# Robot vacuum and mop cleaner: product brief

## Who and why
We supply floor robots to a large appliance brand that reopens our price every year. It needs an entry-level robot that sweeps, vacuums and mops flats with hard floors and short carpet. Its buyers want clean floors and few chores.

## Volume and cost
- 500,000 a year.
- Factory cost of US$55 at most, with 3% off each year.

## Performance
- 1.8 hours of normal cleaning per charge; 14.4 V system, rated at 35 W.
- Suction of at least 3,000 Pa.
- Main cleaning width of at least 130 mm, and reach to the skirting board.
- Travel at 0.25 m/s or more; cross 15 mm door sills.
- Hold 400 ml of dust and 200 ml of water. Design for 0.3 kg of contents.

## Size and mass
- Round; at most 360 mm across (soft brushes excepted) and 90 mm high, to pass under sofas.
- At most 3 kg, dry.

## Must work with our present dock
- Two sprung contacts, 73 mm apart, 43 mm behind the robot's front and 9 mm above the floor.
- 20 V, 0.6 A; a 38 kHz infrared beacon.

## Use and safety
- Indoors, among hair, grit and splashed water.
- It must not fall down stairs, and must notice furniture at a push of 5 N or less.
- A jammed brush must not overheat (IEC 60335-2-2).
- Dust and water are dealt with in one trip to the sink, without tools; any catch opens with 10 N or less.
- The owner can change brushes, filter and battery with one screwdriver.

## Who makes it
We are a plastics moulder with a hand assembly line. Our largest press closes with 450 t. We have no metalworking shop.

# The design

Frame: z up from the floor, front toward −y, the robot's left toward +x, origin under the middle. Sizes in mm.

**1. What the floor asks of the robot**

I plan for 2.5 kg dry, so 2.8 kg loaded, or 27.5 N.
- Carpet: at a drag of 0.2, 27.5 × 0.2 = 5.5 N, or 0.09 N m at each 68 wheel.
- Sill: with all the weight on two wheels, a 15 step has a lever of √(34² − 19²) = 28.2. That takes 13.7 N × 0.0282 m = 0.39 N m per wheel.
- Energy: four 18650 cells give 14.4 V × 2.6 Ah = 37 Wh. Over 1.8 hours that is 21 W on average.

**2. Finding the way without a turret**

A laser turret maps rooms better, but it needs at least 15 above the deck. The deck is at 80, so the robot would be 95 high against a limit of 90. The turret would also take a large share of US$55. I use a gyroscope, wheel encoders and infrared sensors, and accept less orderly paths. The gyroscope isn't in the model yet; the main board must get one.

**3. Sharing out the circle**

- The wheels stand at y 4, almost on the middle, so the robot turns on the spot. The roller lies between them with a 150 × 29 mouth.
- The rear sector is one drawer for dust and water. A separate bin and tank would need two catches and give the owner two things to carry.
- The battery, fan and side brush share the front. Four cells side by side would be 75 wide, but the side brush's gearbox and the fan leave only 66 between them. A wider body would make room, yet pass between fewer chair legs. Stacked two by two, the pack is 37.4 square and fits.
- The main board lies over the battery and the fan at z 64, directly under the key.

**4. Wheels that follow the floor**

A vertical slide needs long guides, which grit and hair can jam. I use a swinging arm whose motor sleeve is also its pivot. It lets the wheel drop 20.
- The spring pulls 0.298 N/mm × 37.6 = 11.2 N on a lever of 29. At the tyre, 55 from the pivot, that is 5.9 N; at full drop 4.6 N remain.
- On a flat floor the robot's weight overcomes this and holds the arm on its upper stop. The brush height therefore stays constant.
- The gears give 45/12 × 50/12 × 44/12 = 57:1. The 0.03 N m motor stalls at 1.7 N m before losses; I limit it to 0.8 N m, twice what the sill takes. The continuous rating is 0.2 N m.
- The axle runs in two 685 ball bearings. The inboard one lies only 2.3 from the middle of the tyre, so the robot's weight hardly bends the axle.

**5. One family of gears for three drives**

The wheels, roller and side brush need 57:1, 6.25:1 and 49.5:1. Separate gear sets would mean more moulds. One second gear serves all four gearboxes, and the motor pinion and first gear serve three. Sixteen gears come from eight moulds, which serves the cost target. Every mesh pairs acetal with PA6, two plastics that run well together.

Brushed motors suffice. The roller has 0.04 N m at 1,300 rpm, which is 2 N at its bristles. The side brush has 0.03 N m, or 0.4 N at its tips. Current sensing stops a jam, and a PTC guards the side brush.

**6. Air and dust**

- Air passes the roller, a 70 × 13.5 port and a rubber flap, then rises through mesh, foam and pleats. A flat duct takes it to the fan and back toward the left flank.
- The dust box covers about 147 cm² and is 38.7 deep, or 570 ml. The filter takes 92 ml, which leaves about 470 ml.
- The bin's 62 × 6 air port is the narrowest opening on the suction side: 372 mm² against 616 mm² at the fan's 28 eye. A taller port would cost filter or lid height.

**7. Water beside the dust**

The chambers round the dust box cover about 42 cm² × 38.7 = 160 ml. The 9 deep floor dish adds some 120 ml. A small pump feeds a channel moulded in the floor, with outlets 100 apart, so there are no hoses. The floor is welded on by ultrasound, which seals the rim and the channel together.

**8. Touch, edges and dock**

- The bumper moves 4 back, or slides diagonally along two Vs when a flank is hit. Two sprung arms hold it out with about 2 N. Their tails keep the switches pressed and a touch releases them, so no blow reaches a switch.
- Three sensors look down for stairs, and three look forward.
- The side brush reaches 71 from its axis, about 41 past the rim.
- The dock's contacts meet 18 × 16 nickel-plated brass pads.

**9. Large mouldings that still meet**

Over the 285 between the outermost shell bosses I allow ±0.9 for shrinkage. Six close round seats would bind. Three seats are slots of 6.1 × 7.1 that point at the middle and centre the shell; the other three are 7.1 round.

Over the 311 between the bumper strip's outermost screws, shrinkage may reach ±1. Round 2.5 holes would leave only ±0.3 between two 2.2 screws. All six holes are therefore slots of 2.5 × 3.2 that point at the middle: each leaves its screw ±0.5, or ±1 between two.

**How the pieces are made**

- Chassis, bin, covers and the wheel and roller gear cases: moulded ABS, with draft and walls of about 1.8 to 2.5. The chassis covers at most 824 cm²; at 0.4 t/cm² that is 330 t, within our press.
- Shell and bumper: PC-ABS, for knocks.
- Window and cliff lenses: polycarbonate. Side gearbox housing: acetal, because the spindle runs in it.
- Tyres: TPE moulded over their hubs.
- Gaskets and mop cloth: die-cut.
- Axles, springs, pins and pads: from outside metalworkers.
- Bought: motors, fan, pump, pack, switches, bearings, filter pleats and screws.

**Cables**

- Leads run over the modules to sockets along the board's edges.
- Plugs differ where a swap would do harm.
- Battery and bumper have slack loops; the wheel motors' leads cross close to the arms' pivots.

**Assembly**

1. Press the outboard bearing on the axle, both into the arm, then the inboard bearing. Press on gear and wheel before closing the lid. No press force passes through the balls.
2. Fit pads, lenses, sensors and caster to the chassis.
3. Add the arms, hoods, switches and springs.
4. Add the side drive, roller module, fan, duct, bumper arms and board.
5. Lay the pump, contacts and seals in the tank floor and weld the bin to it. Fit latch, filter and lid, and slide the drawer in.
6. Fit the shell, key and disc, then the bumper and its strip.
7. Fit battery, roller, side brush and mop.

**Service**

- The drawer, mop, filter and roller come out by hand.
- The side brush has one screw and the battery door two.

**Check against the brief**

- Across and high: met, 325 of 360 and 80 of 90.
- Mass: met by estimate, 2.5 kg of 3; to be weighed.
- Dust and water: met, about 470 and 280 ml for 400 and 200.
- Cleaning width: met, a roller of 144 in a mouth of 150, for 130. Skirting: met by reach, 41 past the rim.
- Speed: met, 80 rpm × π × 68 = 0.28 m/s for 0.25.
- Run time: to be tested; it holds only at a 21 W average. The fan alone is rated at 25 W, so in normal cleaning it must run slower, with less than full suction.
- 35 W: missed by calculation at full suction. The drives' rated shaft power adds up to 27 W, 9 W of it outside the fan. At the 19,000 rpm that suction needs, this fan would draw at least 25 × (19 / 17)³ = 35 W instead of 25 W, which leaves nothing for the rest. The faster fan must therefore move less air; whether that still lifts the dust is to be tested.
- Suction: missed by calculation. The fan is rated at 3,500 Pa, but a 50 wheel at 17,000 rpm has a tip speed of 44.5 m/s, and 1.2 × 44.5² = 2,400 Pa. It takes a faster fan, which the model doesn't have: 17,000 × √(3,000 / 2,400) = 19,000 rpm before losses. The speed with losses, and a wheel that leaves enough of the 35 W for the drives, are still to be worked out and tested.
- Sills: torque is enough. A 15 edge is higher than the caster roller's axis, so the nose must slide up; that, and the tread's grip on the edge, are to be tested. Friction alone would need a coefficient of 28 / 19 = 1.5, so the lugs must hook the edge; if they slip, they must be deeper.
- Dock: positions met, 73 apart, 43 behind the front and 9 up. The charger gives 16.8 V × 0.6 A = 10 W of the dock's 12 W; its losses and homing on the 38 kHz beacon are to be tested.
- Stairs, jammed brushes, hair, grit and splashes: to be tested. If the current sensing fails, the roller's 2 A limit still heats its jammed motor with 2² × 14.4 / 4 = 14 W; for IEC 60335-2-2 it must be given a thermal cut-out.
- Furniture: met by calculation from the front, about 2 N at rest and 2.3 N at full travel. On a flank, friction in the Vs adds to this; to be tested.
- Catches: to be tested. The drawer's spring takes 4 N rising to 8 N, and friction at the barb comes on top; the bin lid and the roller cover depend on how their plastic bends, and the mop on its magnets' pull. Whatever passes 10 N needs a softer spring, a thinner leg or weaker magnets.
- One trip, one screwdriver: met; one drawer carries dust and water, and all three screws are alike.
- Cost: not costed. The missing turret, brushed motors and shared gears serve it. Quotes and cycle times must show US$55 and the yearly 3%, and how many moulds and stations 500,000 a year takes.

One weak spot remains. The mop can't lift, so the owner takes it off for carpet, and empties the tank too, since the pump can't tell that the mop is gone. This stays open: a sensor at the mop's magnets must stop the pump, and the buyer has yet to say whether taking the mop off for carpet will do.

design.py (build123d, millimetres) builds the pieces and their assembly, and ends with product, the parts list, where each made piece names the folder of its shop programs. Its other words: bodies: what moves as one, the first standing still; joins: how the copies of a body hold; joints: a tree, each at 0 in the pose drawn; stops: copies that meet at the end of a range; couples: gears, screws, belts and cables; followers: pushed along until they touch; rolls: how it runs on the floor; springs: their two ends; cables: drawn only; order: each copy with the way it comes from, and how far; show: about six seconds of the product at work; along: threaded on before the wire is fixed; limbs: a latch, tab or flap that bends as part of its piece; yearly: how many are made in a year; spec: the ratings, loads, sizes and flows of such a product; drives: what moves each axis; tools: tool points with their payload. Part 1 of 4:

FILE: design.py
"""Robot vacuum and mop, 325 x 80. The front is toward -y, the robot's left toward +x."""

import functools
import math

from build123d import *


# ---- Mouldings and screws
DRAFT, FINE_DRAFT = 0.7, 0.55
WALL = 2.5
THIN = 2
PILOT, BOSS, CLEAR = 2.3, 6, 3.2  # for 2.9 thread-forming screws
SMALL_PILOT, SMALL_BOSS, SMALL_CLEAR, SMALL_HEAD = 1.75, 4.8, 2.5, 4.8  # for 2.2 thread-forming screws
POST_PILOT, POST = 2.05, 5.4  # for 2.6 washer-head screws
SWITCH_PILOT, SWITCH_BOSS = 1.55, 4.4  # for the microswitches' 2.0 screws
SIDES = (1, -1)  # left, right

# ---- Body
HEIGHT = 80
RADIUS = 162  # at the seam
LEAN = 0.015  # of the side wall
SHOULDER_Z, RIM = 69, (158.4, 77.6)  # the wall turns in to the rim's edge
UNDER = 10
FLOOR = UNDER + WALL
SEAM = 21
FLAT_R = 136  # the belly curves up from here
NOSE_R = 145  # the chassis behind the bumper
FLANGE_Z, FLANGE_TOP, FLANGE_R = 21.5, 23.5, 158.2
GAP_X, GAP_Y, GAP_SLANT, GAP = 141, 5, 0.4, 7.5  # where the bumper ends
DISC_R = 140
DECK = HEIGHT - WALL
CEILING = DECK - WALL
CROWN_R, CROWN, GROOVE, LEDGE = 152, 79, 75.5, 74.8
SKIRT_R = 150.5
GRILLE_ANGLE, GRILLE_Z, GRILLE_COLUMNS, GRILLE_ROWS, GRILLE_PITCH, GRILLE_HOLE = 26, 47, 10, 6, 6, 2.4
KEY_Y, KEY_LENGTH, KEY_WIDTH, KEY_Z, KEY_PITCH = -80, 34, 17, 76.2, 17
KEY_ROOF, KEY_GAP, KEY_TILT = HEIGHT - 1.9, 0.25, 3.2  # the gap over each switch takes up the tolerances
TUBES = [(s * x, y) for x, y in ((82.5, -64), (142.5, -20), (124.5, 79)) for s in SIDES]
TUBE_BORE = 7.5
TUBE_TOP, TUBE_SEAT, SHELL_FLOAT = 61, BOSS + 0.1, 0.5  # each boss of the shell may lie so far in or out from the body's axis
CENTRING_TUBES = [TUBES[0], *TUBES[4:]]  # their seats are radial slots, which centre the shell; the others are wide all round
DISC_PINS = [(0, -115), (-90, 60), (90, 60)]  # the first, by the key, places the disc; the second clocks it in a slot; the third stands free
DISC_PIN, DISC_HOLE, DISC_FLOAT = 3, 3.1, 0.7
PILLARS, PILLAR, PILLAR_HOLE = [(0, -103), (-4, -55)], (6.8, 2.8), 7  # they carry the deck at both ends of the key, through the board

# ---- Bumper
BUMPER_WALL, BUMPER_TRAVEL, LIP_R, LIP_Z = 2.9, 4, 146, 75.2
BUMPER_SWAY = 2.4  # a touch on a flank moves it so far across, and as far back
BUMPER_SHIFTS = [(0, BUMPER_TRAVEL), *[(s * BUMPER_SWAY, BUMPER_SWAY) for s in SIDES]]
WINDOW_Z, WINDOW_HALF, WINDOW_T = (37, 65.5), 78, 1.8
RIB_Z, RIB_R = (22, 28.5), 163
RIB_MIDDLE = sum(RIB_Z) / 2
STRIP_R, STRIP_Z, STRIP_SHOE = 149.5, 17.8, (57, 1.2)  # the shoe in its middle: half width, depth
STRIP_SCREWS = [(s * x, y) for x, y in ((47.5, -147.5), (125.5, -92), (155.5, -11.5)) for s in SIDES]
STRIP_BOSS_TOP, STRIP_FLOAT = 30, 0.5  # each screw may lie so far in or out from the body's axis
GUIDE = (148.5, -33)  # the strip's pegs, each in a V of the chassis flange
FEELER_AT, FEELER_Z, FEELER_ANGLE, FEELER_LENGTH, FEELER_TAIL, FEELER_T = (42, -138), 36.5, 8.25, 41, 19.5, 5
FEELER_SPRING_AT, FEELER_SWITCH_AT, FEELER_SWITCH_OFF, FEELER_PRESS = 10, -15, 8.56, 9  # at rest the tail turns the switch's lever by FEELER_PRESS
EYE_ANGLES, EYE_SEAT, EYE_Z = (-45, 0, 45), 159.4, 44.5  # obstacle sensors
BEACON_SEAT, BEACON_Z, BEACON_BOARD, BEACON_HOOD = 159, 54.5, (44, 14, 1), (24, 11.8, 10)  # the receivers of the dock's beacon
BEACON_PEGS, BEACON_PADS = [(-9, 5.2), (9, -5.2)], (-19, 15, 19)  # a column of pads for each obstacle sensor's lead

# ---- Underside
CASTER_Y, CASTER_POCKET, CASTER_ROOF, CASTER_TOP = -117.5, 45, 31, 39
CASTER_TRAIL, CASTER_R, CASTER_WIDTH, BALL_R = 7, 10, 16, 21
STEM, STEM_HEAD, STEM_Z, STEM_GROOVE = 4, (6.4, 1.3), (2 * CASTER_R + 1.6, CASTER_TOP + 3), (3.2, CASTER_TOP + 0.2, CASTER_TOP + 0.85)
PAD_X, PAD_Y, PAD_SIZE, PAD_Z, PAD_T = 36.5, -120, (18, 16), 9.4, 0.4
PAD_TAB, PAD_SPLAY = (3.6, 6.2), 35
DOOR_X, DOOR_Y, DOOR_SCREWS = (-58.5, -5), (-108.5, -23), [(-10.3, -89), (-10.3, -39)]
PACK_X, PACK_Y, PACK_ROOF, PACK = (-54.5, -15.5), (-98.5, -27.5), 50.7, (37.4, 68)
PACK_SOCKET, PACK_PAD = (sum(PACK_X) / 2, -84), (20, 60, 2)
DOOR_TONGUES, DOOR_LIP = (-88, -45), UNDER + 1.1
LABEL = (-2, 58, -89, -25)  # the recess for the rating label
CLIFF_R, CLIFF_ANGLES, CLIFF_Z, CLIFF_SEAT, LENS = 145.3, (-62.7, 0, 62.7), 13.5, 19, (25, 7.5)
SENSOR_BOARD, SENSOR_PITCH, SENSOR_HOOD, SENSOR_PEGS, HOOD_PEG = (21, 5, 1), 2.6, (19, 5, 4.3), [(-8.8, 0), (8.8, 0)], 1.1
SENSOR_EYE, SENSOR_TUNNEL = 4, 2.6  # emitter and receiver lie so far to each side of the middle
BRIDGE_Y, BRIDGE_Z, BRIDGE_D = 6, 8.3, 17  # the round swelling between the right wheel and the roller cover
SPEAKER_AT, SOUND_EXIT, SOUND_WIDTH = (-131, 57, 24), (-113.5, 33.5), 13

# ---- Gears: (module, teeth, shift). Two levels, counted from the floor of a gear case
MOTOR_PINION, FIRST_WHEEL = (0.5, 12, 0.3), (0.5, 45, -0.3)
FIRST_PINION, SECOND_WHEEL = (0.6, 12, 0.3), (0.6, 50, -0.3)
SECOND_PINION = (0.8, 12, 0.3)
AXLE_WHEEL, BRUSH_WHEEL = (0.8, 44, -0.3), (0.8, 38, -0.3)
IDLER, ROLLER_WHEEL = (0.8, 34, -0.3), (0.8, 18, 0.3)
LOW, HIGH = (0.7, 4.6), (5, 9)
CASE_BACK, CASE_DEPTH, CASE_WALL, CASE_LID = 2.4, 9.7, 1.8, 1.8
GEAR_PIN, GEAR_PIN_LENGTH, GEAR_PIN_SUNK, PIN_BOSS = 2, 12, 1.2, (4.6, 1.3)
MOTOR_SEAT = 1.1  # counterbore of the motor screws
SHAFT_FLAT = 0.4  # depth of the flat on each motor shaft


def toward(start, length, angle):
    return start[0] + length * math.cos(math.radians(angle)), start[1] + length * math.sin(math.radians(angle))


def centres(a, b):
    return a[0] * (a[1] + b[1]) / 2


def tip(gear):
    return gear[0] * (gear[1] / 2 + 1 + gear[2])


# ---- Wheels; an arm's x runs from its pivot to the axle, its z outboard
TYRE_D, TYRE_WIDTH, TYRE_X, TREAD, LUGS, RIM_D = 68, 18, 100, 2.2, 20, 58
ARM_X, PIVOT_Y, PIVOT_Z, DROP = 121.2, -51, 38, 22
ARM_FIRST = (centres(MOTOR_PINION, FIRST_WHEEL), 0)
ARM_SECOND = toward(ARM_FIRST, centres(FIRST_PINION, SECOND_WHEEL), 0)
ARM_AXLE = toward(ARM_SECOND, centres(SECOND_PINION, AXLE_WHEEL), 0)
ARM_TILT = math.degrees(math.asin((PIVOT_Z - TYRE_D / 2) / ARM_AXLE[0]))
AXLE_Y, AXLE_Z = toward((PIVOT_Y, PIVOT_Z), ARM_AXLE[0], -ARM_TILT)
ARM_NOSE, ARM_BARREL, ARM_SCREWS = 14.2, 20.6, [(-9.5, 0), (40.5, 16.6), (40.5, -16.6)]
SLEEVE_R, SLEEVE_END, SADDLES = 14, 97, (99.5, 117.2)
LEVER_FOOT, LEVER_TOP = (-3, 10, 6), (-6, 29, 4)  # from the pivot: back, up, radius
WHEEL_SPRING_X, ANCHOR_Y = 125.5, 19
PEG_END = WHEEL_SPRING_X - ARM_X + 4
WELL_X, WELL_Y = (96.5, 120.5, 135), (-43, 23.5, 39.6)
HOOD_FRONT, HOOD_ROOF, HOOD_SCREWS = -69.8, 57.5, [(89.5, -30), (108, 47.5), (141.8, 16)]
DROP_SWITCH = (115.5, -36.3)
BEARING, BEARING_Z = (5, 11, 5), (-5, -12.4)  # two 685s, a shoulder between them
AXLE_TIP, AXLE_HEAD = 4.6, 6

# ---- Side brush; its gearbox hangs with z down from BRUSH_CASE_Z
BRUSH_AT, BRUSH_CASE_Z, DOME_Z, DOME_R = (-98, -89.5), 37.5, 7, 37
BRUSH_ANGLE, BRUSH_HUB, BRUSH_ARM, BRUSH_REACH, BRUSH_SQUARE = -102.5, 22, 48, 71, 5.5
BRUSH_SECOND = (centres(SECOND_PINION, BRUSH_WHEEL), 0)
BRUSH_FIRST = toward(BRUSH_SECOND, centres(FIRST_PINION, SECOND_WHEEL), 70)
BRUSH_MOTOR = toward(BRUSH_FIRST, centres(MOTOR_PINION, FIRST_WHEEL), 185)
BRUSH_MOTOR_TURN, BRUSH_SCREWS, BRUSH_EARS = 115, [(9.5, -16.5), (37.5, 7.5), (16, 28)], [(36, -14.5), (43.5, 21)]
SPINDLE, SPINDLE_END, STUB_END = 8, 10.2, 5.5

# ---- Roller; its gearbox has x forward, y up, z to the right
ROLLER_Y, ROLLER_Z, ROLLER_R, CORE_D, CORE_X = 3, 18.5, 18.3, 20, (-67.5, 76.5)
BRISTLE_R = ROLLER_Z + 0.8  # the bristles bend on the floor, the blades just clear it
ROLLER_TWIST, ROLLER_SQUARE, ROLLER_PIN = 60, 5, 3
SQUARE_END, PIN_X, PIN_HEAD = -76.4, (69.5, 86.2), (5, 1)
MOUTH_X, MOUTH_Y = (-69.5, 80.5), (-11.5, 17.5)
MIDDLE = sum(MOUTH_X) / 2
WIRE_X, WIRE_D, WIRE_Y = (MIDDLE - 29, MIDDLE + 29), 1.2, (-15.5, 21.5)
COVER_X, COVER_Y, COVER_Z, COVER_RAMP, COVER_PANEL = (-89, 94), (-20, 46), 5, 3.8, (-76, 84)
SKID_X, SKID_Y = (-83, 88), (-12.5, 40)
CATCH_X, CATCH_WIDTH, CATCH_Y, TONGUE_X = (-71.5, 75), 16, -33, 62
CHAMBER_R, TRAY_X, CHAMBER_END, CAP_X, CAP_SIZE = 20.5, (-73, 94.2), 85.6, (79.3, 88), 14
TRAY_EARS, TRAY_EAR_Z, TRAY_FEET, TRAY_FOOT_Z = [(8, -26), (48, -26)], 21, [(-48, 48.45), (48, 48.45)], (17.3, 18.8)
ROLLER_IDLER = toward((0, 0), centres(IDLER, ROLLER_WHEEL), 120)
ROLLER_SECOND = toward(ROLLER_IDLER, centres(SECOND_PINION, IDLER), 85)
ROLLER_MOTOR = toward(ROLLER_SECOND, centres(FIRST_PINION, SECOND_WHEEL), 4)
ROLLER_BOLTS, ROLLER_SCREWS = [(17, 19.5), (-24, 5.5)], [(-26.5, 28), (8, 50.5)]
ROLLER_LID_FLOAT = 0.15  # the nylon lid shrinks otherwise than its case, so one gear pin ends in a slot
BUSH = (10, 13, 4)

# ---- Air
FAN_AT, FAN_Z, FAN_R, FAN_INLET, FAN_OUTLET, FAN_OUTLET_D = (38, -68), (24, 43), 30, 30, (27, 27), 19
FAN_EARS, FAN_BOSS_TOP = [toward((0, 0), 37, a) for a in (110, 200, 310)], 25
DUCT_Z, DUCT_LID, DUCT_EARS, DUCT_EAR_Z = (45, 59.7), 1.8, [(-19, -3), (52, 3), (45, -104)], 57.7
DIRT_PORT, AIR_PORT = (35, 24.5, 38), (31, 53.5, 59.5)  # half width, bottom, top
PORT_GAP = 2.8

# ---- Main board
BOARD_X, BOARD_Y, BOARD_Z, BOARD_T, BOARD_CORNER = 58, (-124, -38), 64, 1.6, 4
BOARD_SCREWS = [(-40, -116.5), (40, -116.5), (-42, -54), (26, -52)]
BOARD_RESTS = [(-19, KEY_Y), (22, KEY_Y)]
TACT, TACT_BODY = (6, 5), 3.6
PH = dict(name="PH", amps=2, pitch=2, ends=1.95, height=4.8, front=6.2, back=1.4)  # JST, side entry; front and back from the row of pins
XH = dict(name="XH", amps=3, pitch=2.5, ends=2.45, height=6.1, front=9.2, back=2.3)
PLUGS = {  # series, and the core in each way. Leads whose mixing up would do harm have plugs of different kinds
    "Two-way": (PH, "red black"), "Three-way": (PH, "red - black"), "Four-way": (PH, "red white yellow black"),
    "Six-way": (PH, "red black orange grey yellow blue"), "Eight-way": (PH, "red white black orange yellow grey green blue"),
    "Large two-way": (XH, "red black"), "Large three-way": (XH, "red - black"), "Large four-way": (XH, "red black white yellow"), "Five-way": (XH, "red red white black black"),
}
SERIES, COLOURS = {kind: series for kind, (series, _) in PLUGS.items()}, {kind: cores.split() for kind, (_, cores) in PLUGS.items()}
WAYS = {kind: len(cores) for kind, cores in COLOURS.items()}
SOCKETS = {  # reference: kind, edge, place along it
    "J1": ("Five-way", "rear", -26), "J2": ("Large three-way", "front", -26), "J3": ("Six-way", "left", -62), "J4": ("Six-way", "right", -64),
    "J5": ("Large two-way", "rear", -43), "J6": ("Large two-way", "right", -104), "J7": ("Large four-way", "left", -104), "J8": ("Three-way", "rear", -12),
    "J9": ("Two-way", "left", -77), "J10": ("Two-way", "right", -79), "J11": ("Two-way", "front", 25), "J12": ("Two-way", "front", -16),
    "J13": ("Four-way", "left", -90), "J14": ("Four-way", "right", -92), "J15": ("Four-way", "front", -6), "J16": ("Eight-way", "front", 11), "J17": ("Two-way", "right", -49),
}

# ---- Bin and tank
BAY_X, BAY_Y, BAY_SLANT, BAY_PLAY = 88, 51, 0.755, 0.4
BIN_FRONT, BIN_DECK, BIN_TOP, BAND_Z = 34, 61.7, 65.4, 66.5
DUST_X, DUST_REAR, DRY_X = 86, 124, 54
REST, REST_Z = (95, 86), 13.3  # the corners on which the bin lies
HINGE_X, HINGE_Y, HINGE_Z, KNUCKLE = 63, 24, 60.5, 9.4
LID_X, LID_REAR, LID_Z = 90, 128.2, (63, 65.5)
LID_OPEN = 271.5  # it folds right round, onto the port gasket
TOOL_X, TOOL_Y, TOOL_WIDTH, TOOL_Z, TOOL_GRIP_Y = -41, (43, 58, 124), 19, (64.2, 65.7), 92
LID_CATCH, LID_CATCH_Y, LID_CATCH_Z, LID_CATCH_BEND = 30, 135.5, 44, 5.5
LATCH_WIDTH, LATCH_Y, LATCH_Z, LATCH_TRAVEL = 47, 148, 45, 3
LATCH_POCKET, LATCH_POST_Y, LATCH_TAB = 139, 143.8, 52
FILLER, FILLER_D = (105, 102), 13
VENTS, VENT_PATCH, DRAINS = [(-72, 134), (72, 134)], (8, 0.2), [(-30, 128), (30, 128)]
OUTLET_X, OUTLET_Y, CHANNEL, CHANNEL_RIB = 50, 84, 3.2, 2
TANK_LINE, TANK_LINE_R, TANK_TICKS, TANK_PILL = [(84, 54), (89, 61), (103, 112)], 147, (20.5, 41.5), (154.5, 7)  # on the underside; the ticks by their angles
DIRECTOR, FLASH_TRAP = (0.9, 0.7), (1.15, 0.3)  # width and height of the ridge that melts in the weld, and of the groove that it stands in and fills
PEG_D, PEG_Y = 3, 101.5
PUMP_AT, PUMP_PORTS, PUMP_PORT_Z, PUMP_LEADS = (-19.5, 134, 20), (-23, -16), 17, (-30, -27.5)
CONTACT_X, CONTACT_Z, CONTACT_SIZE, CONTACT_PITCH, CONTACT_WALL = -76, 17.5, (12, 7), 6, (-67, 58)
FILTER_X, FILTER_Y, FILTER_Z, FILTER_WALL = 45, (37.4, 87), 41, 1.6
FLAP_X, FLAP_Z, FLAP_T, FLAP_ROOT, FLAP_OPEN = 37.5, (23.5, 44), 0.5, 39.5, 60
MOP_R, MOP_X, MOP_Y, MOP_Z, MOP_STUDS, STUD_D, MAGNET = 159, 136, 53, 4, [(-100.5, 100), (100.5, 100)], 12, (8, 3)
MOP_SQUEEZE = 1  # the cloth is so much thicker than its room, so that it bears on the floor

# ---- Springs: wire, outside, active coils, free length, fitted length
WHEEL_SPRING = (0.8, 7.5, 40, 33, ANCHOR_Y - POST / 2 - (PIVOT_Y + LEVER_TOP[0] + POST / 2))  # both lengths over the coils alone: the hooks lie beyond them, round the posts
KEY_SPRING = (0.35, 5.2, 5, 12, KEY_ROOF - BOARD_Z - BOARD_T - TACT_BODY)
FEELER_SPRING = (0.5, 5, 7, 14, 9)
LATCH_SPRING = (0.7, 8, 4, 13, LATCH_TAB - LATCH_Z + LATCH_TRAVEL)


# ======== Outlines and features that the pieces share

def circle(d, x=0, y=0):
    return Face(Wire.make_circle(d / 2)).moved(Location((x, y)))


def polygon(points, r=0):
    """An outline through (x, y) or (x, y, corner radius)."""
    face = Face(Wire.make_polygon([p[:2] for p in points]))
    radii = {p[:2]: p[2] if len(p) > 2 else r for p in points}
    for radius in sorted(set(radii.values()) - {0}):
        corners = [v for v in face.vertices() if any(size == radius and math.dist(at, (v.X, v.Y)) < 1e-5 for at, size in radii.items())]
        face = face.fillet_2d(radius, corners)
    return face if face.normal_at().Z > 0 else -face


def rect(x0, x1, y0, y1, r=0):
    return polygon([(x0, y0), (x1, y0), (x1, y1), (x0, y1)], r)


def centred(width, length, r=0, x=0, y=0):
    return rect(x - width / 2, x + width / 2, y - length / 2, y + length / 2, r)


def hull(circles, grow=0):
    """The outline of a band drawn round circles (x, y, radius)."""
    circles = [(x, y, r + grow) for x, y, r in circles]
    turns = [math.radians(k / 4 + 0.1) for k in range(1440)]
    outer = [max(circles, key=lambda c: c[0] * math.cos(t) + c[1] * math.sin(t) + c[2]) for t in turns]
    ring = [c for k, c in enumerate(outer) if c != outer[k - 1]]
    pairs = list(zip(ring, ring[1:] + ring[:1]))
    normals = [math.degrees(math.atan2(b[1] - a[1], b[0] - a[0]) - math.acos((a[2] - b[2]) / math.dist(a[:2], b[:2]))) for a, b in pairs]
    edges = []
    for (a, b), before, after in zip(pairs, normals[-1:] + normals, normals):
        edges.append(Edge.make_three_point_arc(*(toward(a, a[2], t) for t in (before, before + (after - before) % 360 / 2, after))))
        edges.append(Edge.make_line(toward(a, a[2], after), toward(b, b[2], after)))
    return Face(Wire(edges))


def slot(a, b, width):
    return hull([(*a, width / 2), (*b, width / 2)])


def prism(outline, z0, z1, draft=DRAFT, plane=Plane.XY):
    """The outline at z0, drawn to z1; it narrows on the way by the draft."""
    way = Vector(0, 0, math.copysign(1, z1 - z0))
    solid = Solid.extrude(outline.moved(Location((0, 0, z0))), way * abs(z1 - z0))
    if draft:
        walls = [face for face in solid.faces() if abs(face.normal_at().Z) < 0.5]
        solid = solid.draft(walls, Plane((0, 0, z0), z_dir=way), draft)
    return solid.moved(plane.location)


def turned(profile, r=0):
    """A profile of (radius, z) or (radius, z, corner radius), turned about z."""
    return Solid.revolve(polygon(profile, r).moved(Plane.XZ.location), 360, Axis.Z)


def pad(outline, z0, z1, draft=DRAFT, plane=Plane.XY):
    add(prism(outline, z0, z1, draft, plane))


def pocket(outline, z0, z1, draft=DRAFT, plane=Plane.XY):
    add(prism(outline, z0, z1, draft, plane), mode=Mode.SUBTRACT)


def cut(*solids):
    add(list(solids), mode=Mode.SUBTRACT)


def bosses(d, spots, z0, z1, draft=DRAFT):
    add([prism(circle(d, *spot), z0, z1, draft) for spot in spots])


def holes(d, spots, z0, z1, draft=0, lead=0):
    """Round holes from their mouths at z0 to z1, with a lead-in chamfer."""
    way, r = math.copysign(1, z1 - z0), d / 2
    mouth = [(r + lead, z0), (r, z0 + way * lead)] if lead else [(r, z0)]
    hole = turned([(0, z0), *mouth, (r - abs(z1 - z0) * math.tan(math.radians(draft)), z1), (0, z1)])
    cut(*[hole.moved(Location(spot)) for spot in spots])


def slotted_holes(width, stretch, spots, centre, z0, z1, lead=0):
    """Holes that are drawn out by the stretch each way along their lines to a centre, with a lead-in chamfer."""
    for x, y in spots:
        ends = [toward((x, y), s * stretch, math.degrees(math.atan2(y - centre[1], x - centre[0]))) for s in SIDES]
        pocket(slot(*ends, width), z0, z1, 0)
        if lead:
            pocket(slot(*ends, width + 2 * lead), z0, z0 + math.copysign(lead, z1 - z0), 45)


def pilots(d, spots, z0, z1):
    """Cored holes for thread-forming screws."""
    holes(d + 0.05, spots, z0, z1, FINE_DRAFT, 0.3)


def bore(d, spot, z0, z1, lead=0.3):
    """A through hole from two core pins, which meet at its waist d."""
    way, mouth = math.copysign(lead, z1 - z0), d / 2 + abs(z1 - z0) / 2 * math.tan(math.radians(FINE_DRAFT))
    cut(turned([(0, z0), (mouth + lead, z0), (mouth, z0 + way), (d / 2, (z0 + z1) / 2), (mouth, z1), (0, z1)]).moved(Location(spot)))


def pins(d, spots, z0, z1, lead=0.3, draft=0):
    way, end = math.copysign(1, z1 - z0), d / 2 - abs(z1 - z0) * math.tan(math.radians(draft))
    pin = turned([(0, z0), (d / 2, z0), (end, z1 - way * lead), (end - lead, z1), (0, z1)])
    add([pin.moved(Location(spot)) for spot in spots])


def ring(inner, outer, z0, z1):
    return turned([(inner / 2, z0), (outer / 2, z0), (outer / 2, z1), (inner / 2, z1)])


ORIGIN = [(0, 0)]
ALONG_X = Plane.YZ  # outlines in (y, z), drawn along +x
FORWARD = Plane.XZ  # outlines in (x, z), drawn along -y


def side_r(z):
    return RADIUS - (z - SEAM) * LEAN


def side_cone(inset, z0=SEAM - 1, z1=HEIGHT):
    """All that lies within the side wall's face, less an inset."""
    return turned([(0, z0), (side_r(z0) - inset, z0), (side_r(z1) - inset, z1), (0, z1)])


def belly(inset=0, top=SEAM):
    """The round underside of the rear half, less an inset."""
    rim = RADIUS - inset
    with BuildSketch(Plane.XZ) as profile:
        with BuildLine():
            curve = TangentArc((FLAT_R, UNDER + inset), (rim - 0.3, SEAM - 1 + inset / 4), tangent=(1, 0))
            Polyline(curve @ 1, (rim, top), (0, top), (0, UNDER + inset), curve @ 0)
        make_face()
    return Solid.revolve(profile.sketch.face(), 360, Axis.Z)


def aft(shift=0, far=200):
    """The plan behind the bumper's gaps."""
    y = GAP_Y + shift
    return polygon([(-far, y + (far - GAP_X) * GAP_SLANT), (-GAP_X, y), (GAP_X, y), (far, y + (far - GAP_X) * GAP_SLANT), (far, far), (-far, far)])


def bay_x(y, grow=0):
    return BAY_X + (y - BAY_Y) * BAY_SLANT + grow * math.hypot(1, BAY_SLANT)


def bay(grow, front, rear=175):
    """The bin's wedge in plan."""
    return polygon([(-bay_x(front, grow), front), (bay_x(front, grow), front), (bay_x(rear, grow), rear), (-bay_x(rear, grow), rear)])


def mirrored(points, side):
    return [(side * p[0], *p[1:]) for p in points]


def at_rim(angle, r, z=0):
    """A place on the front rim: x along it, y inward."""
    return Rot(0, 0, angle) * Pos(0, -r, z)


def swept(spot, r, way=1):
    """The room that a circle on the bumper needs in all its shifts; with way = -1, that a circle on the chassis needs in the bumper."""
    return [(spot[0] + way * x, spot[1] + way * y, r) for x, y in BUMPER_SHIFTS]


def feeler_place(side):
    """A bumper arm: x from its pivot to its nose, y inward."""
    way = toward((0, 0), 1, FEELER_ANGLE)
    return Plane((side * FEELER_AT[0], FEELER_AT[1], FEELER_Z), x_dir=(side * way[0], way[1], 0), z_dir=(0, 0, side)).location


def feeler_spot(side, along, inward):
    at = (feeler_place(side) * Pos(along, inward)).position
    return at.X, at.Y


def feeler_switch_hole(side, end):
    return feeler_spot(side, FEELER_SWITCH_AT - end * SWITCH_PITCH / 2, FEELER_SWITCH_OFF)


def drop_switch_hole(side, end):
    return side * (DROP_SWITCH[0] + end * SWITCH_PITCH / 2), DROP_SWITCH[1]


def brush_spot(spot):
    return BRUSH_AT[0] + spot[0], BRUSH_AT[1] - spot[1]


def fan_spot(spot):
    return FAN_AT[0] + spot[0], FAN_AT[1] + spot[1]


def well(side, grow=0, front=WELL_Y[0]):
    """The opening for a wheel and its arm."""
    inner, step, outer = WELL_X[0] - grow, WELL_X[1] + grow, WELL_X[2] + grow
    return polygon(mirrored([(inner, front), (outer, front), (outer, WELL_Y[1] + grow), (step, WELL_Y[1] + grow), (step, WELL_Y[2] + grow), (inner, WELL_Y[2] + grow)], side), 1.5)


# ======== Chassis

def nose(inset=0, top=FLANGE_TOP):
    """The underside behind the bumper, less an inset."""
    return turned([(0, UNDER + inset), (FLAT_R - inset / 3, UNDER + inset, 8), (NOSE_R - inset - 0.3, 15 + inset * 0.6, 2), (NOSE_R - inset, top), (0, top)])


def dome(inset=0):
    """The swelling over the side brush."""
    cap = turned([(0, DOME_Z + inset), (DOME_R - 7, DOME_Z + 1 + inset, 12), (DOME_R - inset, UNDER + 0.5 + inset * 0.9), (DOME_R - inset - 0.2, 19), (0, 19)]).moved(Location(BRUSH_AT))
    return (cap & prism(circle(2 * (NOSE_R - inset - 0.6)), 20, 0)).solid()


def chassis_tub():
    bumper_inside = 2 * (side_r(FLANGE_TOP) - BUMPER_WALL - 0.02)
    with BuildPart() as flange:
        pad(circle(2 * FLANGE_R, 0, BUMPER_TRAVEL + 0.5), FLANGE_Z, FLANGE_TOP, 0)
        add(prism(rect(-GUIDE[0] - 4.2, GUIDE[0] + 4.2, -200, -19), 0, 30, 0), mode=Mode.INTERSECT)
        for shift in BUMPER_SHIFTS[1:]:  # the flanks stop the bumper's sway
            add(prism(circle(bumper_inside, *shift), 0, 30, 0), mode=Mode.INTERSECT)
        pad(circle(2 * SKIRT_R), FLANGE_Z, FLANGE_TOP, 0)
        for s in SIDES:  # the bumper's stops
            add(prism(circle(bumper_inside, 0, BUMPER_TRAVEL), FLANGE_Z, FLANGE_TOP, 0) & prism(rect(s * 24, s * 36, -200, -140), 0, 30, 0))
        cut(*[prism(hull(swept((x, y), 3) + swept((x, y - 20), 3)[1:]), 0, 30, 0) for x, y in STRIP_SCREWS[:4]])
        add(nose())
        add(prism(circle(2 * SKIRT_R), SEAM - 0.5, FLANGE_TOP, 0) & prism(aft(-0.05), 0, 30, 0))
        pocket(aft(WALL - 0.3), 0, 30, 0)
    with BuildPart() as tub:
        add(belly() & prism(aft(), SEAM, 0))
        add(flange.part)
        add(dome())
        pad(circle(33, *BRUSH_AT), FLANGE_Z + 1, DOME_Z + 0.2)
        pad(centred(2 * PAD_X + 24, 21.5, 2, 0, PAD_Y + 0.6), UNDER + 1.5, PAD_Z, 0)
        add(prism(circle(BRIDGE_D, BRIDGE_Y, BRIDGE_Z + BRIDGE_D / 2), -WELL_X[0] - 1, COVER_X[0], 0, ALONG_X) & prism(rect(-200, 0, -50, 50), 0, UNDER + 1, 0))
        with Locations([at_rim(a, CLIFF_R) for a in CLIFF_ANGLES]):
            pad(centred(LENS[0] + 7, LENS[1] + 4.8, 3.5), FLANGE_TOP, CLIFF_Z)
            pocket(polygon([(-LENS[1] / 2 - 0.6, CLIFF_Z), (-LENS[1] / 2 - 3.1, CLIFF_Z + 3), (-LENS[1] / 2 - 3.1, CLIFF_Z)]), -20, 20, 0, ALONG_X)  # a ramp for 15 mm thresholds
        bosses(9.4, TUBES[2:4], FLANGE_Z + 1, CLIFF_Z)
        cut(nose(WALL, 30), dome(WALL))
        cut(belly(WALL, 30) & prism(aft(WALL), SEAM + 3, 0))
        pocket(circle(28.6, *BRUSH_AT), 30, FLOOR)
    return tub.part


def chassis_fittings():
    """All that stands on the chassis floor."""
    foot = DOME_Z + 1
    with BuildPart() as fittings:
        bosses(10, TUBES, foot, TUBE_TOP, 0.6)
        pad(rect(PACK_X[0] - 2.3, PACK_X[1] + 2.3, PACK_Y[0] - 2.3, PACK_Y[1] + 2.3, 6), foot, PACK_ROOF + 2.3)
        pad(rect(DOOR_X[0] - 2, DOOR_X[1] + 2, DOOR_Y[0] - 2, DOOR_Y[1] + 1.5, 3), foot, UNDER + THIN + 2.2, 0)
        bosses(SMALL_BOSS + 0.4, DOOR_SCREWS, foot, 21)
        pad(circle(CASTER_POCKET + 4.6, 0, CASTER_Y), foot, CASTER_ROOF + WALL)
        bosses(9, [(0, CASTER_Y)], CASTER_ROOF, CASTER_TOP)
        bosses(8.6, BOARD_SCREWS[:2], foot, BOARD_Z, 0.6)
        bosses(BOSS, BOARD_SCREWS[2:3], PACK_ROOF, BOARD_Z)
        bosses(3.6, BOARD_RESTS[:1], PACK_ROOF, BOARD_Z)
        for spot, base, slimmer in zip(PILLARS, (CASTER_ROOF, foot), (0.4, 0)):
            length, thick = (size - slimmer for size in PILLAR)
            add([prism(centred(*sizes, 0, *spot), base, CEILING - 0.1, FINE_DRAFT) for sizes in ((length, thick), (thick, length))])
        pad(rect(PACK_X[1] + 1, PILLARS[1][0], PILLARS[1][1] - 1.1, PILLARS[1][1] + 1.1), foot, PACK_ROOF, FINE_DRAFT)
        bosses(BOSS, [brush_spot(ear) for ear in BRUSH_EARS], foot, BRUSH_CASE_Z - CASE_DEPTH - CASE_LID)
        bosses(BOSS + 1.5, [fan_spot(ear) for ear in FAN_EARS], foot, FAN_BOSS_TOP - 4)
        bosses(POST, [fan_spot(ear) for ear in FAN_EARS], foot, FAN_BOSS_TOP + 1.6, 0.5)
        bosses(BOSS, TRAY_EARS, foot, TRAY_EAR_Z)
        add([prism(slot((x - 1.4, y), (x + 1.4, y), 4.15), foot, TRAY_FOOT_Z[0], FINE_DRAFT) for x, y in TRAY_FEET])
        bosses(BOSS + 1.2, DUCT_EARS[2:], foot, DUCT_EAR_Z, 0.6)
        pad(circle(32.6, *BRUSH_AT), foot, FLOOR, 0)
        pad(circle(31.4, *SPEAKER_AT[:2]), foot, SPEAKER_AT[2] + 2)
        with Locations([at_rim(a, CLIFF_R) for a in CLIFF_ANGLES]):
            pad(rect(-LENS[0] / 2 - 3.7, LENS[0] / 2 + 3.7, 0.4, LENS[1] / 2 + 2.6, 2), foot, FLANGE_TOP)
        for s in SIDES:
            pad(centred(1.6, 4, 0, CONTACT_X + s * (CONTACT_SIZE[0] / 2 + 0.9), BAY_Y - 2.6), foot, CONTACT_Z + 2)
            # the bin's bay
            pad(polygon(mirrored([(bay_x(y, grow), y) for y, grow in ((BAY_Y - BAY_PLAY, BAY_PLAY), (BAY_Y - 2.2, 3.3), (110, 3.3), (110, BAY_PLAY))], s)), foot, BAND_Z - 0.5, FINE_DRAFT)
            pad(polygon(mirrored([(BAY_X, BAY_Y - 1), (REST[0] - 1, REST[1]), (bay_x(REST[1], 2), REST[1]), (bay_x(BAY_Y - 1, 2), BAY_Y - 1)], s)), foot, REST_Z, 0)
            # the wheel well, the arm's saddles and the hood's bosses
            pad(well(s, 2.2, WELL_Y[0] + 2), foot, FLANGE_TOP)
            pad(rect(s * (WELL_X[2] + 1), s * TUBES[2][0], TUBES[2][1] - 3.8, TUBES[2][1] + 3.8), foot, FLANGE_TOP)
            for x in SADDLES:
                pad(rect(s * x - 1.3, s * x + 1.3, HOOD_FRONT + 2.5, WELL_Y[0] - 0.1), foot, PIVOT_Z, FINE_DRAFT)
            bosses(BOSS, mirrored(HOOD_SCREWS, s), foot, FLANGE_TOP)
            # the bumper arm's post, its spring's cradle and its switch's seat
            seat = FEELER_Z - FEELER_T / 2 - 0.2
            back = FEELER_T / 2 + FEELER_SPRING[4]
            box = lambda a0, a1, i0, i1: polygon([feeler_spot(s, a, i) for a, i in ((a0, i0), (a1, i0), (a1, i1), (a0, i1))])
            bosses(POST + 0.3, [feeler_spot(s, 0, 0)], foot, FEELER_Z + FEELER_T / 2 + 0.2, 0.5)
            pad(box(-4.6, 4.6, -0.9, 0.9), foot, seat, FINE_DRAFT)
            pad(box(FEELER_SPRING_AT - 4.4, FEELER_SPRING_AT + 4.4, back - 0.25, back + 1.8), foot, FEELER_Z + 3.5, FINE_DRAFT)
            pad(box(FEELER_SPRING_AT - 4.4, FEELER_SPRING_AT + 4.4, back - 5.4, back - 3.4), foot, FEELER_Z + 2, FINE_DRAFT)
            pad(box(FEELER_SWITCH_AT - 8.5, FEELER_SWITCH_AT + 4, FEELER_SWITCH_OFF - 1.5, FEELER_SWITCH_OFF + 1.5), foot, FEELER_Z - SWITCH[2] / 2)
            pins(2, [feeler_switch_hole(s, 1)], 25, FEELER_Z + 1.5)
            bosses(SWITCH_BOSS + 0.5, [feeler_switch_hole(s, -1)], foot, FEELER_Z - SWITCH[2] / 2)
    with BuildPart() as room:
        add(nose(1.2, HEIGHT))
        add(dome(1.2))
        add(belly(1.2, SEAM - 0.2) & prism(aft(1), 0, 30, 0))
        add(side_cone(WALL + 0.3, SEAM - 0.5) & prism(aft(WALL + 1), 0, HEIGHT, 0))
        bosses(11, TUBES[2:4], FLANGE_Z + 0.5, HEIGHT, 0)
        bosses(12, [feeler_spot(s, 0, 0) for s in SIDES], FLANGE_Z + 0.5, HEIGHT, 0)
        pad(circle(31, *BRUSH_AT), DOME_Z + 1.2, FLOOR + 1, 0)
    return fittings.part & room.part


def make_chassis():
    with BuildPart() as chassis:
        add(chassis_tub())
        add(chassis_fittings())
        # the bin's bay, with the two corners that carry it
        edge = [(BAY_X + BAY_PLAY, BAY_Y - BAY_PLAY), REST, (bay_x(REST[1], BAY_PLAY - 0.1), REST[1]), (bay_x(175, BAY_PLAY - 0.1), 175)]
        pocket(polygon(edge + mirrored(edge, -1)[::-1]), UNDER - 0.5, SEAM + 1, FINE_DRAFT)
        ramp = polygon([(REST[1] - 4, REST_Z + 0.05), (REST[1] + 0.5, REST_Z - 1), (REST[1] + 0.5, REST_Z + 0.05)])  # it leads the bin on to them
        cut(prism(ramp, -200, 200, 0, ALONG_X) & prism(bay(BAY_PLAY - 0.2, BAY_Y), 0, SEAM, 0))
        # the roller cover's opening and its two catches
        pocket(rect(COVER_X[0] - 0.3, COVER_X[1] + 0.3, COVER_Y[0] - 0.3, COVER_Y[1] + 0.3, 4), 0, FLOOR + 0.5, 0)
        cut(*[prism(rect(x - CATCH_WIDTH / 2 - 1, x + CATCH_WIDTH / 2 + 1, CATCH_Y, -15, 2), 0, FLOOR + 0.5, 0) for x in CATCH_X])
        # the battery's pocket
        cut((prism(rect(DOOR_X[0] - 0.2, DOOR_X[1] + 0.2, DOOR_Y[0] - 0.2, DOOR_Y[1] + 0.2, 2), PAD_Z - 1, UNDER + THIN, 0) - prism(circle(CASTER_POCKET + 3.6, 0, CASTER_Y), 0, 20, 0)))
        pocket(rect(*PACK_X, *PACK_Y, 4), UNDER, PACK_ROOF)
        pocket(centred(18, 30, 2, PACK_SOCKET[0], PACK_SOCKET[1] + 10), PACK_ROOF - 1, PACK_ROOF + 3, 0)
        for y in DOOR_TONGUES:
            pocket(rect(DOOR_X[0] - 2.8, DOOR_X[0] + 1.2, y - 4.4, y + 4.4), FLOOR + 2, DOOR_LIP)
            pocket(rect(DOOR_X[0] + 0.6, PACK_X[0] + 0.5, y - 4.3, y + 4.3), UNDER + THIN - 0.5, FLOOR + 0.4, 0)
        pilots(SMALL_PILOT, DOOR_SCREWS, UNDER + THIN, 21)
        pocket(rect(*LABEL, 3), UNDER, UNDER + 0.3, 0)
        # the caster's pocket
        pocket(circle(CASTER_POCKET, 0, CASTER_Y), UNDER - 1, CASTER_ROOF)
        bore(STEM + 0.12, (0, CASTER_Y), CASTER_ROOF, CASTER_TOP)
        # the side brush's recess
        holes(27, [BRUSH_AT], DOME_Z - 1, FLOOR - 2.2, DRAFT)
        holes(12.2, [BRUSH_AT], FLOOR + 1, DOME_Z)
        # the cliff sensors' seats
        with Locations([at_rim(a, CLIFF_R) for a in CLIFF_ANGLES]):
            pocket(centred(LENS[0] + 3.2, LENS[1] + 0.7, 2), CASTER_ROOF + 3, CLIFF_SEAT, FINE_DRAFT)
            pocket(centred(*LENS, 2), CLIFF_SEAT, DOME_Z - 1)
        # the speaker's seat, and the channel that leads its sound into the wheel well
        holes(28.2, [SPEAKER_AT[:2]], SPEAKER_AT[2] + 3, SPEAKER_AT[2])
        for plan in (circle(25.5, *SPEAKER_AT[:2]), slot(SPEAKER_AT[:2], SOUND_EXIT, SOUND_WIDTH)):
            cut(prism(plan, SPEAKER_AT[2] + 3, UNDER) & belly(WALL + 0.01, 30))
        for s in SIDES:
            pocket(well(s), FLANGE_TOP + 0.1, DOME_Z - 1, FINE_DRAFT)
            pocket(rect(s * 119, s * (WELL_X[2] - 0.4), HOOD_FRONT + 4, WELL_Y[0] + 1), FLANGE_TOP + 0.1, FLANGE_Z - 1, 0)
            for x in SADDLES:
                pocket(circle(2 * sleeve_r(x + 1.3) + 0.3, PIVOT_Y, PIVOT_Z), s * x - 1.5, s * x + 1.5, 0, ALONG_X)
            peg = (s * GUIDE[0], GUIDE[1] + 0.3)
            pocket(hull([(*peg, 2.3), *swept(peg, 2.3)]), FLANGE_Z - 0.2, FLANGE_TOP + 1, 0)
            cut(*[prism(centred(1.2, PAD_TAB[0] + 0.3, 0, s * PAD_X + k * (PAD_SIZE[0] / 2 - 0.5), PAD_Y), 0, FLOOR + 1, 0) for k in SIDES])
            cradle = FEELER_T / 2 + FEELER_SPRING[4] - 6
            notch = slot((FEELER_SPRING_AT, 0), (FEELER_SPRING_AT, s * 6), FEELER_SPRING[1] + 0.3)
            cut(prism(notch, -cradle, -cradle - 3.2, 0, FORWARD).moved(feeler_place(s)))
        # screw holes
        holes(TUBE_BORE, TUBES, DOME_Z - 0.5, TUBE_TOP - 3.5, FINE_DRAFT)
        slotted_holes(TUBE_SEAT, SHELL_FLOAT, CENTRING_TUBES, (0, 0), TUBE_TOP, TUBE_TOP - 1, lead=0.3)
        holes(TUBE_SEAT + 2 * SHELL_FLOAT, [tube for tube in TUBES if tube not in CENTRING_TUBES], TUBE_TOP, TUBE_TOP - 1, lead=0.3)
        slotted_holes(CLEAR + 0.2, SHELL_FLOAT - 0.2, TUBES, (0, 0), TUBE_TOP, TUBE_TOP - 5)
        holes(5, BOARD_SCREWS[:2], PAD_Z - 1, BOARD_Z - 11, FINE_DRAFT)
        pilots(PILOT, BOARD_SCREWS[:3], BOARD_Z, BOARD_Z - 9.5)
        pilots(PILOT, [brush_spot(ear) for ear in BRUSH_EARS], BRUSH_CASE_Z - CASE_DEPTH - CASE_LID, FLOOR + 1)
        pilots(PILOT, TRAY_EARS, TRAY_EAR_Z, FLOOR - 0.5)
        pilots(SMALL_PILOT, TRAY_FEET, TRAY_FOOT_Z[0], FLOOR - 1)
        pilots(PILOT, DUCT_EARS[2:], DUCT_EAR_Z, DUCT_EAR_Z - 13)
        pilots(SWITCH_PILOT, [feeler_switch_hole(s, -1) for s in SIDES], FEELER_Z - SWITCH[2] / 2, FLANGE_TOP)
        pilots(PILOT, mirrored(HOOD_SCREWS, -1) + HOOD_SCREWS, FLANGE_TOP, FLOOR)
        pilots(POST_PILOT, [fan_spot(ear) for ear in FAN_EARS], FAN_BOSS_TOP + 1.6, FLOOR)
        pilots(POST_PILOT, [feeler_spot(s, 0, 0) for s in SIDES], FEELER_Z + FEELER_T / 2 + 0.2, FLANGE_TOP - 0.3)
    return chassis.part

def make_battery_door():
    with BuildPart() as door:
        pad(rect(*DOOR_X, *DOOR_Y, 1.8), UNDER, UNDER + THIN, 0)
        holes(CASTER_POCKET + 4, [(0, CASTER_Y)], 0, 20)
        for x in (PACK_X[0] + 1.2, PACK_X[1] - 1.2):  # ribs that find the pocket
            pad(rect(x - 0.7, x + 0.7, PACK_Y[0] + 6, PACK_Y[1] - 6), UNDER + 1, UNDER + 4, 1)
        for y in DOOR_TONGUES:
            pad(rect(DOOR_X[0] - 2.2, DOOR_X[0] + 0.9, y - 4, y + 4), DOOR_LIP + 0.05, FLOOR, 0)
        holes(SMALL_CLEAR, DOOR_SCREWS, UNDER, UNDER + THIN)
        holes(SMALL_HEAD, DOOR_SCREWS, UNDER, UNDER + 0.8)
    return door.part


def make_battery_pad():
    with BuildPart() as cushion:
        pad(centred(*PACK_PAD[:2], 2), 0, PACK_PAD[2], 0)
    return cushion.part


def make_charge_pad(splay=PAD_SPLAY):
    """Its back lies on z = 0; two tabs stand up through the chassis and are splayed over its floor."""
    half, bend, knee, heel = PAD_SIZE[0] / 2, PAD_T, FLOOR - PAD_Z, PAD_T * math.tan(math.radians(splay / 2))
    end = toward((half, knee), PAD_TAB[1] - knee - heel, 90 - splay)
    tab = [(half, knee), end, toward(end, PAD_T, 180 - splay), (half - PAD_T, knee + heel)] if splay else [end, (half - PAD_T, PAD_TAB[1])]
    side = [(half, -PAD_T, bend + PAD_T), *tab, (half - PAD_T, 0, bend)]
    with BuildPart() as charge:
        pad(centred(PAD_SIZE[0] - 4 * PAD_T, PAD_SIZE[1], 1), -PAD_T, 0, 0)
        pad(polygon(side + mirrored(side, -1)[::-1]), -PAD_TAB[0] / 2, PAD_TAB[0] / 2, 0, FORWARD)
    return charge.part


def make_cliff_lens():
    with BuildPart() as lens:
        pad(centred(LENS[0] - 0.2, LENS[1] - 0.2, 2), CLIFF_SEAT, CLIFF_Z)
        pad(centred(LENS[0] + 2.4, LENS[1] - 0.2, 2), CLIFF_SEAT, CLIFF_SEAT + 1.2, 0)
        pocket(centred(SENSOR_BOARD[0] + 0.3, SENSOR_BOARD[1] + 0.3, 0.6), CLIFF_SEAT + 2, CLIFF_SEAT, 0)
        pocket(centred(SENSOR_HOOD[0] + 0.3, SENSOR_HOOD[1] + 0.3, 0.6), CLIFF_SEAT, CLIFF_SEAT - SENSOR_HOOD[2])
    return lens.part


def pegged_board(size, pegs):
    with BuildPart() as board:
        with BuildSketch():
            RectangleRounded(*size[:2], 0.6)
            with Locations(pegs):
                Circle(HOOD_PEG / 2 + 0.05, mode=Mode.SUBTRACT)
        extrude(amount=size[2])
    return board.part


def make_sensor_board():
    return pegged_board(SENSOR_BOARD, SENSOR_PEGS)


def make_sensor_hood():
    """Opaque. Emitter and receiver have a cell each, and a tunnel that ends on the pane; z = 0 lies on the board."""
    cell = 1.6
    with BuildPart() as hood:
        pad(centred(*SENSOR_HOOD[:2], 0.6), 0, SENSOR_HOOD[2])
        pins(HOOD_PEG, SENSOR_PEGS, 0, -SENSOR_BOARD[2], 0.2)
        for s in SIDES:
            pocket(rect(s * (SENSOR_EYE - 2.3), s * (SENSOR_EYE + 4), -SENSOR_TUNNEL / 2 - 0.05, SENSOR_TUNNEL / 2 + 0.05, 0.3), 0, cell, 0)
        holes(SENSOR_TUNNEL, [(s * SENSOR_EYE, 0) for s in SIDES], cell, SENSOR_HOOD[2])
    return hood.part


def make_beacon_board():
    return pegged_board(BEACON_BOARD, BEACON_PEGS)


def make_beacon_hood():
    """Opaque. Its web shades each receiver from the other's side."""
    width, height, depth = BEACON_HOOD
    wall = 1.4
    with BuildPart() as hood:
        for s in SIDES:
            pad(rect(-width / 2, width / 2, s * (height / 2 - wall), s * height / 2), 0, depth, FINE_DRAFT)
        pad(centred(wall, height - wall), 0, depth, FINE_DRAFT)
        pins(HOOD_PEG, BEACON_PEGS, 0, -BEACON_BOARD[2], 0.2)
    return hood.part


def make_main_board():
    with BuildPart() as board:
        with BuildSketch():
            with Locations((0, sum(BOARD_Y) / 2)):
                RectangleRounded(2 * BOARD_X, BOARD_Y[1] - BOARD_Y[0], BOARD_CORNER)
            with Locations(BOARD_SCREWS):
                Circle(CLEAR / 2, mode=Mode.SUBTRACT)
            with Locations(PILLARS):
                Circle(PILLAR_HOLE / 2, mode=Mode.SUBTRACT)
        extrude(amount=BOARD_T)
    return board.part


# ======== Upper shell, disc and key

def grille_plane():
    way = toward((0, 0), 1, GRILLE_ANGLE)
    return Plane((0, 0, GRILLE_Z), x_dir=(-way[1], way[0], 0), z_dir=(*way, 0))


def grille(inner, outer):
    """The exhaust holes: two grids, the one between the other."""
    spots = [spot for less in (0, 1) for spot in GridLocations(GRILLE_PITCH, GRILLE_PITCH, GRILLE_COLUMNS - less, GRILLE_ROWS - less).local_locations]
    one = prism(circle(GRILLE_HOLE), inner, outer, 0)
    return [one.moved(grille_plane().location * spot) for spot in spots]


def flank():
    """The outer profile that shell and bumper share, from the seam to the crown."""
    return [(RADIUS, SEAM), (side_r(SHOULDER_Z), SHOULDER_Z, 20), (*RIM, 1.2), (CROWN_R, CROWN, 1.5)]


def shell_openings():
    """The skirt is short behind the bumper, clears the chassis flange, and is open for the bin."""
    return [prism(rect(-200, 200, -200, -12), 0, 68), prism(circle(2 * SKIRT_R + 1.2), 0, FLANGE_TOP + 0.2, 0), prism(bay(BAY_PLAY + 0.7, 90), 0, BAND_Z, FINE_DRAFT)]


def make_upper_shell():
    step, skirt_top = DISC_R - 1.2, SKIRT_R - 1
    rear = turned([(0, SEAM), *flank(), (146, GROOVE, 6), (step, GROOVE), (step - 0.2, DECK), (0, DECK)])
    front = turned([(0, SEAM), (SKIRT_R, SEAM), (skirt_top, LEDGE, 0.8), (step + 0.1, LEDGE), (step - 0.2, DECK), (0, DECK)])
    rear_room = turned([(0, 0), (side_r(0) - WALL, 0), (side_r(SHOULDER_Z) - WALL, SHOULDER_Z, 15), (RIM[0] - 2, RIM[1] - 2.2, 1), (CROWN_R + 0.6, CROWN - 2.6, 1.5), (146.8, GROOVE - WALL, 6), (step - 2.3, GROOVE - WALL), (step - 2.5, CEILING), (0, CEILING)])
    front_room = turned([(0, 0), (SKIRT_R - 1.9, 0), (skirt_top - 2.2, LEDGE - 2.3), (step - 2.25, LEDGE - 2.3), (step - 2.5, CEILING), (0, CEILING)])
    with BuildPart() as shell:
        add(rear & prism(aft(), SEAM, HEIGHT))
        add(front - prism(aft(1.5), 0, HEIGHT, 0))
        cut(rear_room & prism(aft(WALL), 0, HEIGHT, FINE_DRAFT), front_room - prism(aft(6), 0, HEIGHT, 0))
        cut(*shell_openings())
        cut(*grille(152, 170))
        # ribs over the bin and under the deck
        for x in (-70, -28, 28, 70):
            pad(rect(x - 0.8, x + 0.8, BIN_FRONT + 4, 112), CEILING + 1, BAND_Z)
        pocket(polygon([(103, BAND_Z - 0.1), (113, BAND_Z - 0.1), (113, BAND_Z + 4)]), -80, 80, 0, ALONG_X)  # their lead-in
        for y in (BIN_FRONT + 8, 100):
            pad(rect(-85, 85, y - 0.8, y + 0.8), CEILING + 1, BAND_Z + 3)
        for spots, roof in ((TUBES[:4], front), (TUBES[4:], rear)):
            add([prism(circle(BOSS + 0.35, *spot), DECK, TUBE_TOP - 1, 0.6) & roof.moved(Location((0, 0, -1))) for spot in spots])
        pilots(PILOT, TUBES, TUBE_TOP - 1, 72.5)
        # the key's opening and trunnion seats
        for s in SIDES:
            pad(rect(s * (KEY_WIDTH / 2 - 1), s * (KEY_WIDTH / 2 + 5.5), KEY_Y - 3, KEY_Y + 3), CEILING + 1, CEILING - 1.8, 0)
        pocket(key_outline(0.6), 70, HEIGHT, 0)
        pocket(slot((KEY_Y, KEY_Z), (KEY_Y, HEIGHT), 2.6), -KEY_WIDTH / 2 - 3.8, KEY_WIDTH / 2 + 3.8, 0, ALONG_X)
        # the holes for the disc's pins
        holes(DISC_HOLE, DISC_PINS[:1], DECK, CEILING - 1, lead=0.4)
        slotted_holes(DISC_HOLE, DISC_FLOAT, DISC_PINS[1:2], DISC_PINS[0], DECK, CEILING - 1, lead=0.4)
        holes(DISC_HOLE + 2 * DISC_FLOAT, DISC_PINS[2:], DECK, CEILING - 1, lead=0.4)
    return shell.part


def key_outline(grow=0):
    reach = (KEY_LENGTH - KEY_WIDTH) / 2
    return slot((0, KEY_Y - reach), (0, KEY_Y + reach), KEY_WIDTH + 2 * grow)


def make_top_disc():
    with BuildPart() as disc:
        with BuildSketch(Plane.XY.offset(DECK)):
            Circle(DISC_R)
        extrude(amount=WALL, taper=1)
        fillet(disc.edges().group_by(Axis.Z)[-1], 0.8)
        pocket(key_outline(0.3), DECK, HEIGHT, 0)
        pins(DISC_PIN, DISC_PINS, DECK + 1, CEILING - 0.3)
    return disc.part


def make_key():
    """A rocker: its front end starts the robot, its rear end sends it home."""
    with BuildPart() as key:
        pad(key_outline(), KEY_Z, HEIGHT - 0.1, 1)
        fillet(key.edges().group_by(Axis.Z)[-1], 0.4)
        pocket(key_outline(-1.5), KEY_Z, KEY_ROOF, 0)
        for s in SIDES:
            pad(circle(2.4, KEY_Y, KEY_Z), s * (KEY_WIDTH / 2 - 1.2), s * (KEY_WIDTH / 2 + 3.5), 0, ALONG_X)
        bosses(2.6, [(0, KEY_Y + s * KEY_PITCH / 2) for s in SIDES], HEIGHT - 1, BOARD_Z + BOARD_T + TACT[1] + KEY_GAP, 1)
    return key.part


# ======== Bumper

def band(z0, z1, half, draft=3):
    """A band round the front rim, half degrees to each side at its round tips. It flares outward by the draft."""
    middle, height, flare = (z0 + z1) / 2, (z1 - z0) / 2, 8 * math.tan(math.radians(draft))
    reach = half - math.degrees(height / RADIUS)
    section = lambda low: polygon([(RADIUS - 8, middle + low * (flare - height)), (RADIUS + 8, middle - low * (flare + height)), (RADIUS + 8, middle + height + flare), (RADIUS - 8, middle + height - flare)]).moved(Plane.XZ.location)
    ends = [Solid.revolve(section(0), 180, Axis((0, 0, middle), (-s, 0, 0))).rotate(Axis.Z, s * reach - 90) for s in SIDES]
    return Solid.revolve(section(1), 2 * reach, Axis.Z).rotate(Axis.Z, -reach - 90) + ends


def bumper_room(z0=0):
    return turned([(0, z0), (side_r(z0) - BUMPER_WALL, z0), (side_r(SHOULDER_Z) - BUMPER_WALL, SHOULDER_Z, 15), (RIM[0] - 1.9, LIP_Z - 0.1, 1), (LIP_R - 1, LIP_Z + 0.2), (0, LIP_Z + 0.2)])


def bumper_openings():
    """Behind the window."""
    return [prism(rect(x0, x1, WINDOW_Z[0] + 3, WINDOW_Z[1] - 3, 3), 0, 200, 0, FORWARD) for x0, x1 in ((-140, -72), (-66, 66), (72, 140))]


def make_bumper():
    with BuildPart() as bumper:
        add(turned([(RADIUS - 6, SEAM), (RADIUS - 0.15, SEAM), (side_r(RIB_MIDDLE), RIB_MIDDLE), *flank()[1:], (LIP_R, LIP_Z + 1.3, 0.5), (LIP_R, LIP_Z - 1), (RADIUS - 8, LIP_Z - 1)]))
        add(turned([(RADIUS - 2, RIB_Z[0] - 0.4), (RIB_R - 0.05, RIB_Z[0] + 0.6, 1), (RIB_R, RIB_MIDDLE), (RIB_R - 0.05, RIB_Z[1] - 1, 1), (RADIUS - 2, RIB_Z[1] + 1)]) & band(RIB_Z[0] - 0.5, RIB_Z[1] + 0.5, WINDOW_HALF, -10))
        cut(bumper_room())
        cut(*[prism(aft(-GAP), RIB_MIDDLE, z, -FINE_DRAFT) for z in (SEAM - 1, HEIGHT)])
        cut(band(WINDOW_Z[0] - 0.1, WINDOW_Z[1] + 0.1, WINDOW_HALF + 0.04) - side_cone(WINDOW_T))
        cut(*bumper_openings())
        for x, y in STRIP_SCREWS:
            add(prism(hull([(x, y, SMALL_BOSS / 2), (x * 1.04, y * 1.04, 1.2)]), STRIP_BOSS_TOP, SEAM) & side_cone(1))
        pilots(SMALL_PILOT, STRIP_SCREWS, SEAM, STRIP_BOSS_TOP - 1.5)
    return bumper.part


def make_window():
    with BuildPart() as window:
        add((side_cone(0) - side_cone(WINDOW_T)) & band(*WINDOW_Z, WINDOW_HALF))
        # a flat seat between two ridges for each hood
        for angle, r, z, (width, height, _) in [*[(a, EYE_SEAT, EYE_Z, SENSOR_HOOD) for a in EYE_ANGLES], (0, BEACON_SEAT, BEACON_Z, BEACON_HOOD)]:
            place = at_rim(angle, r, z)
            at, across = place.position, (width + 1) * math.cos(math.radians(angle))
            seat = prism(centred(across, height + 2.2, 0, at.X, z), 12 - at.Y, -12 - at.Y, 0, FORWARD) & side_cone(0.8)
            add(seat - [prism(rect(-30, 30, y, 30), -half, half, 0).moved(place) for y, half in ((0.6, 10), (0, height / 2 + 0.1))])
    return window.part
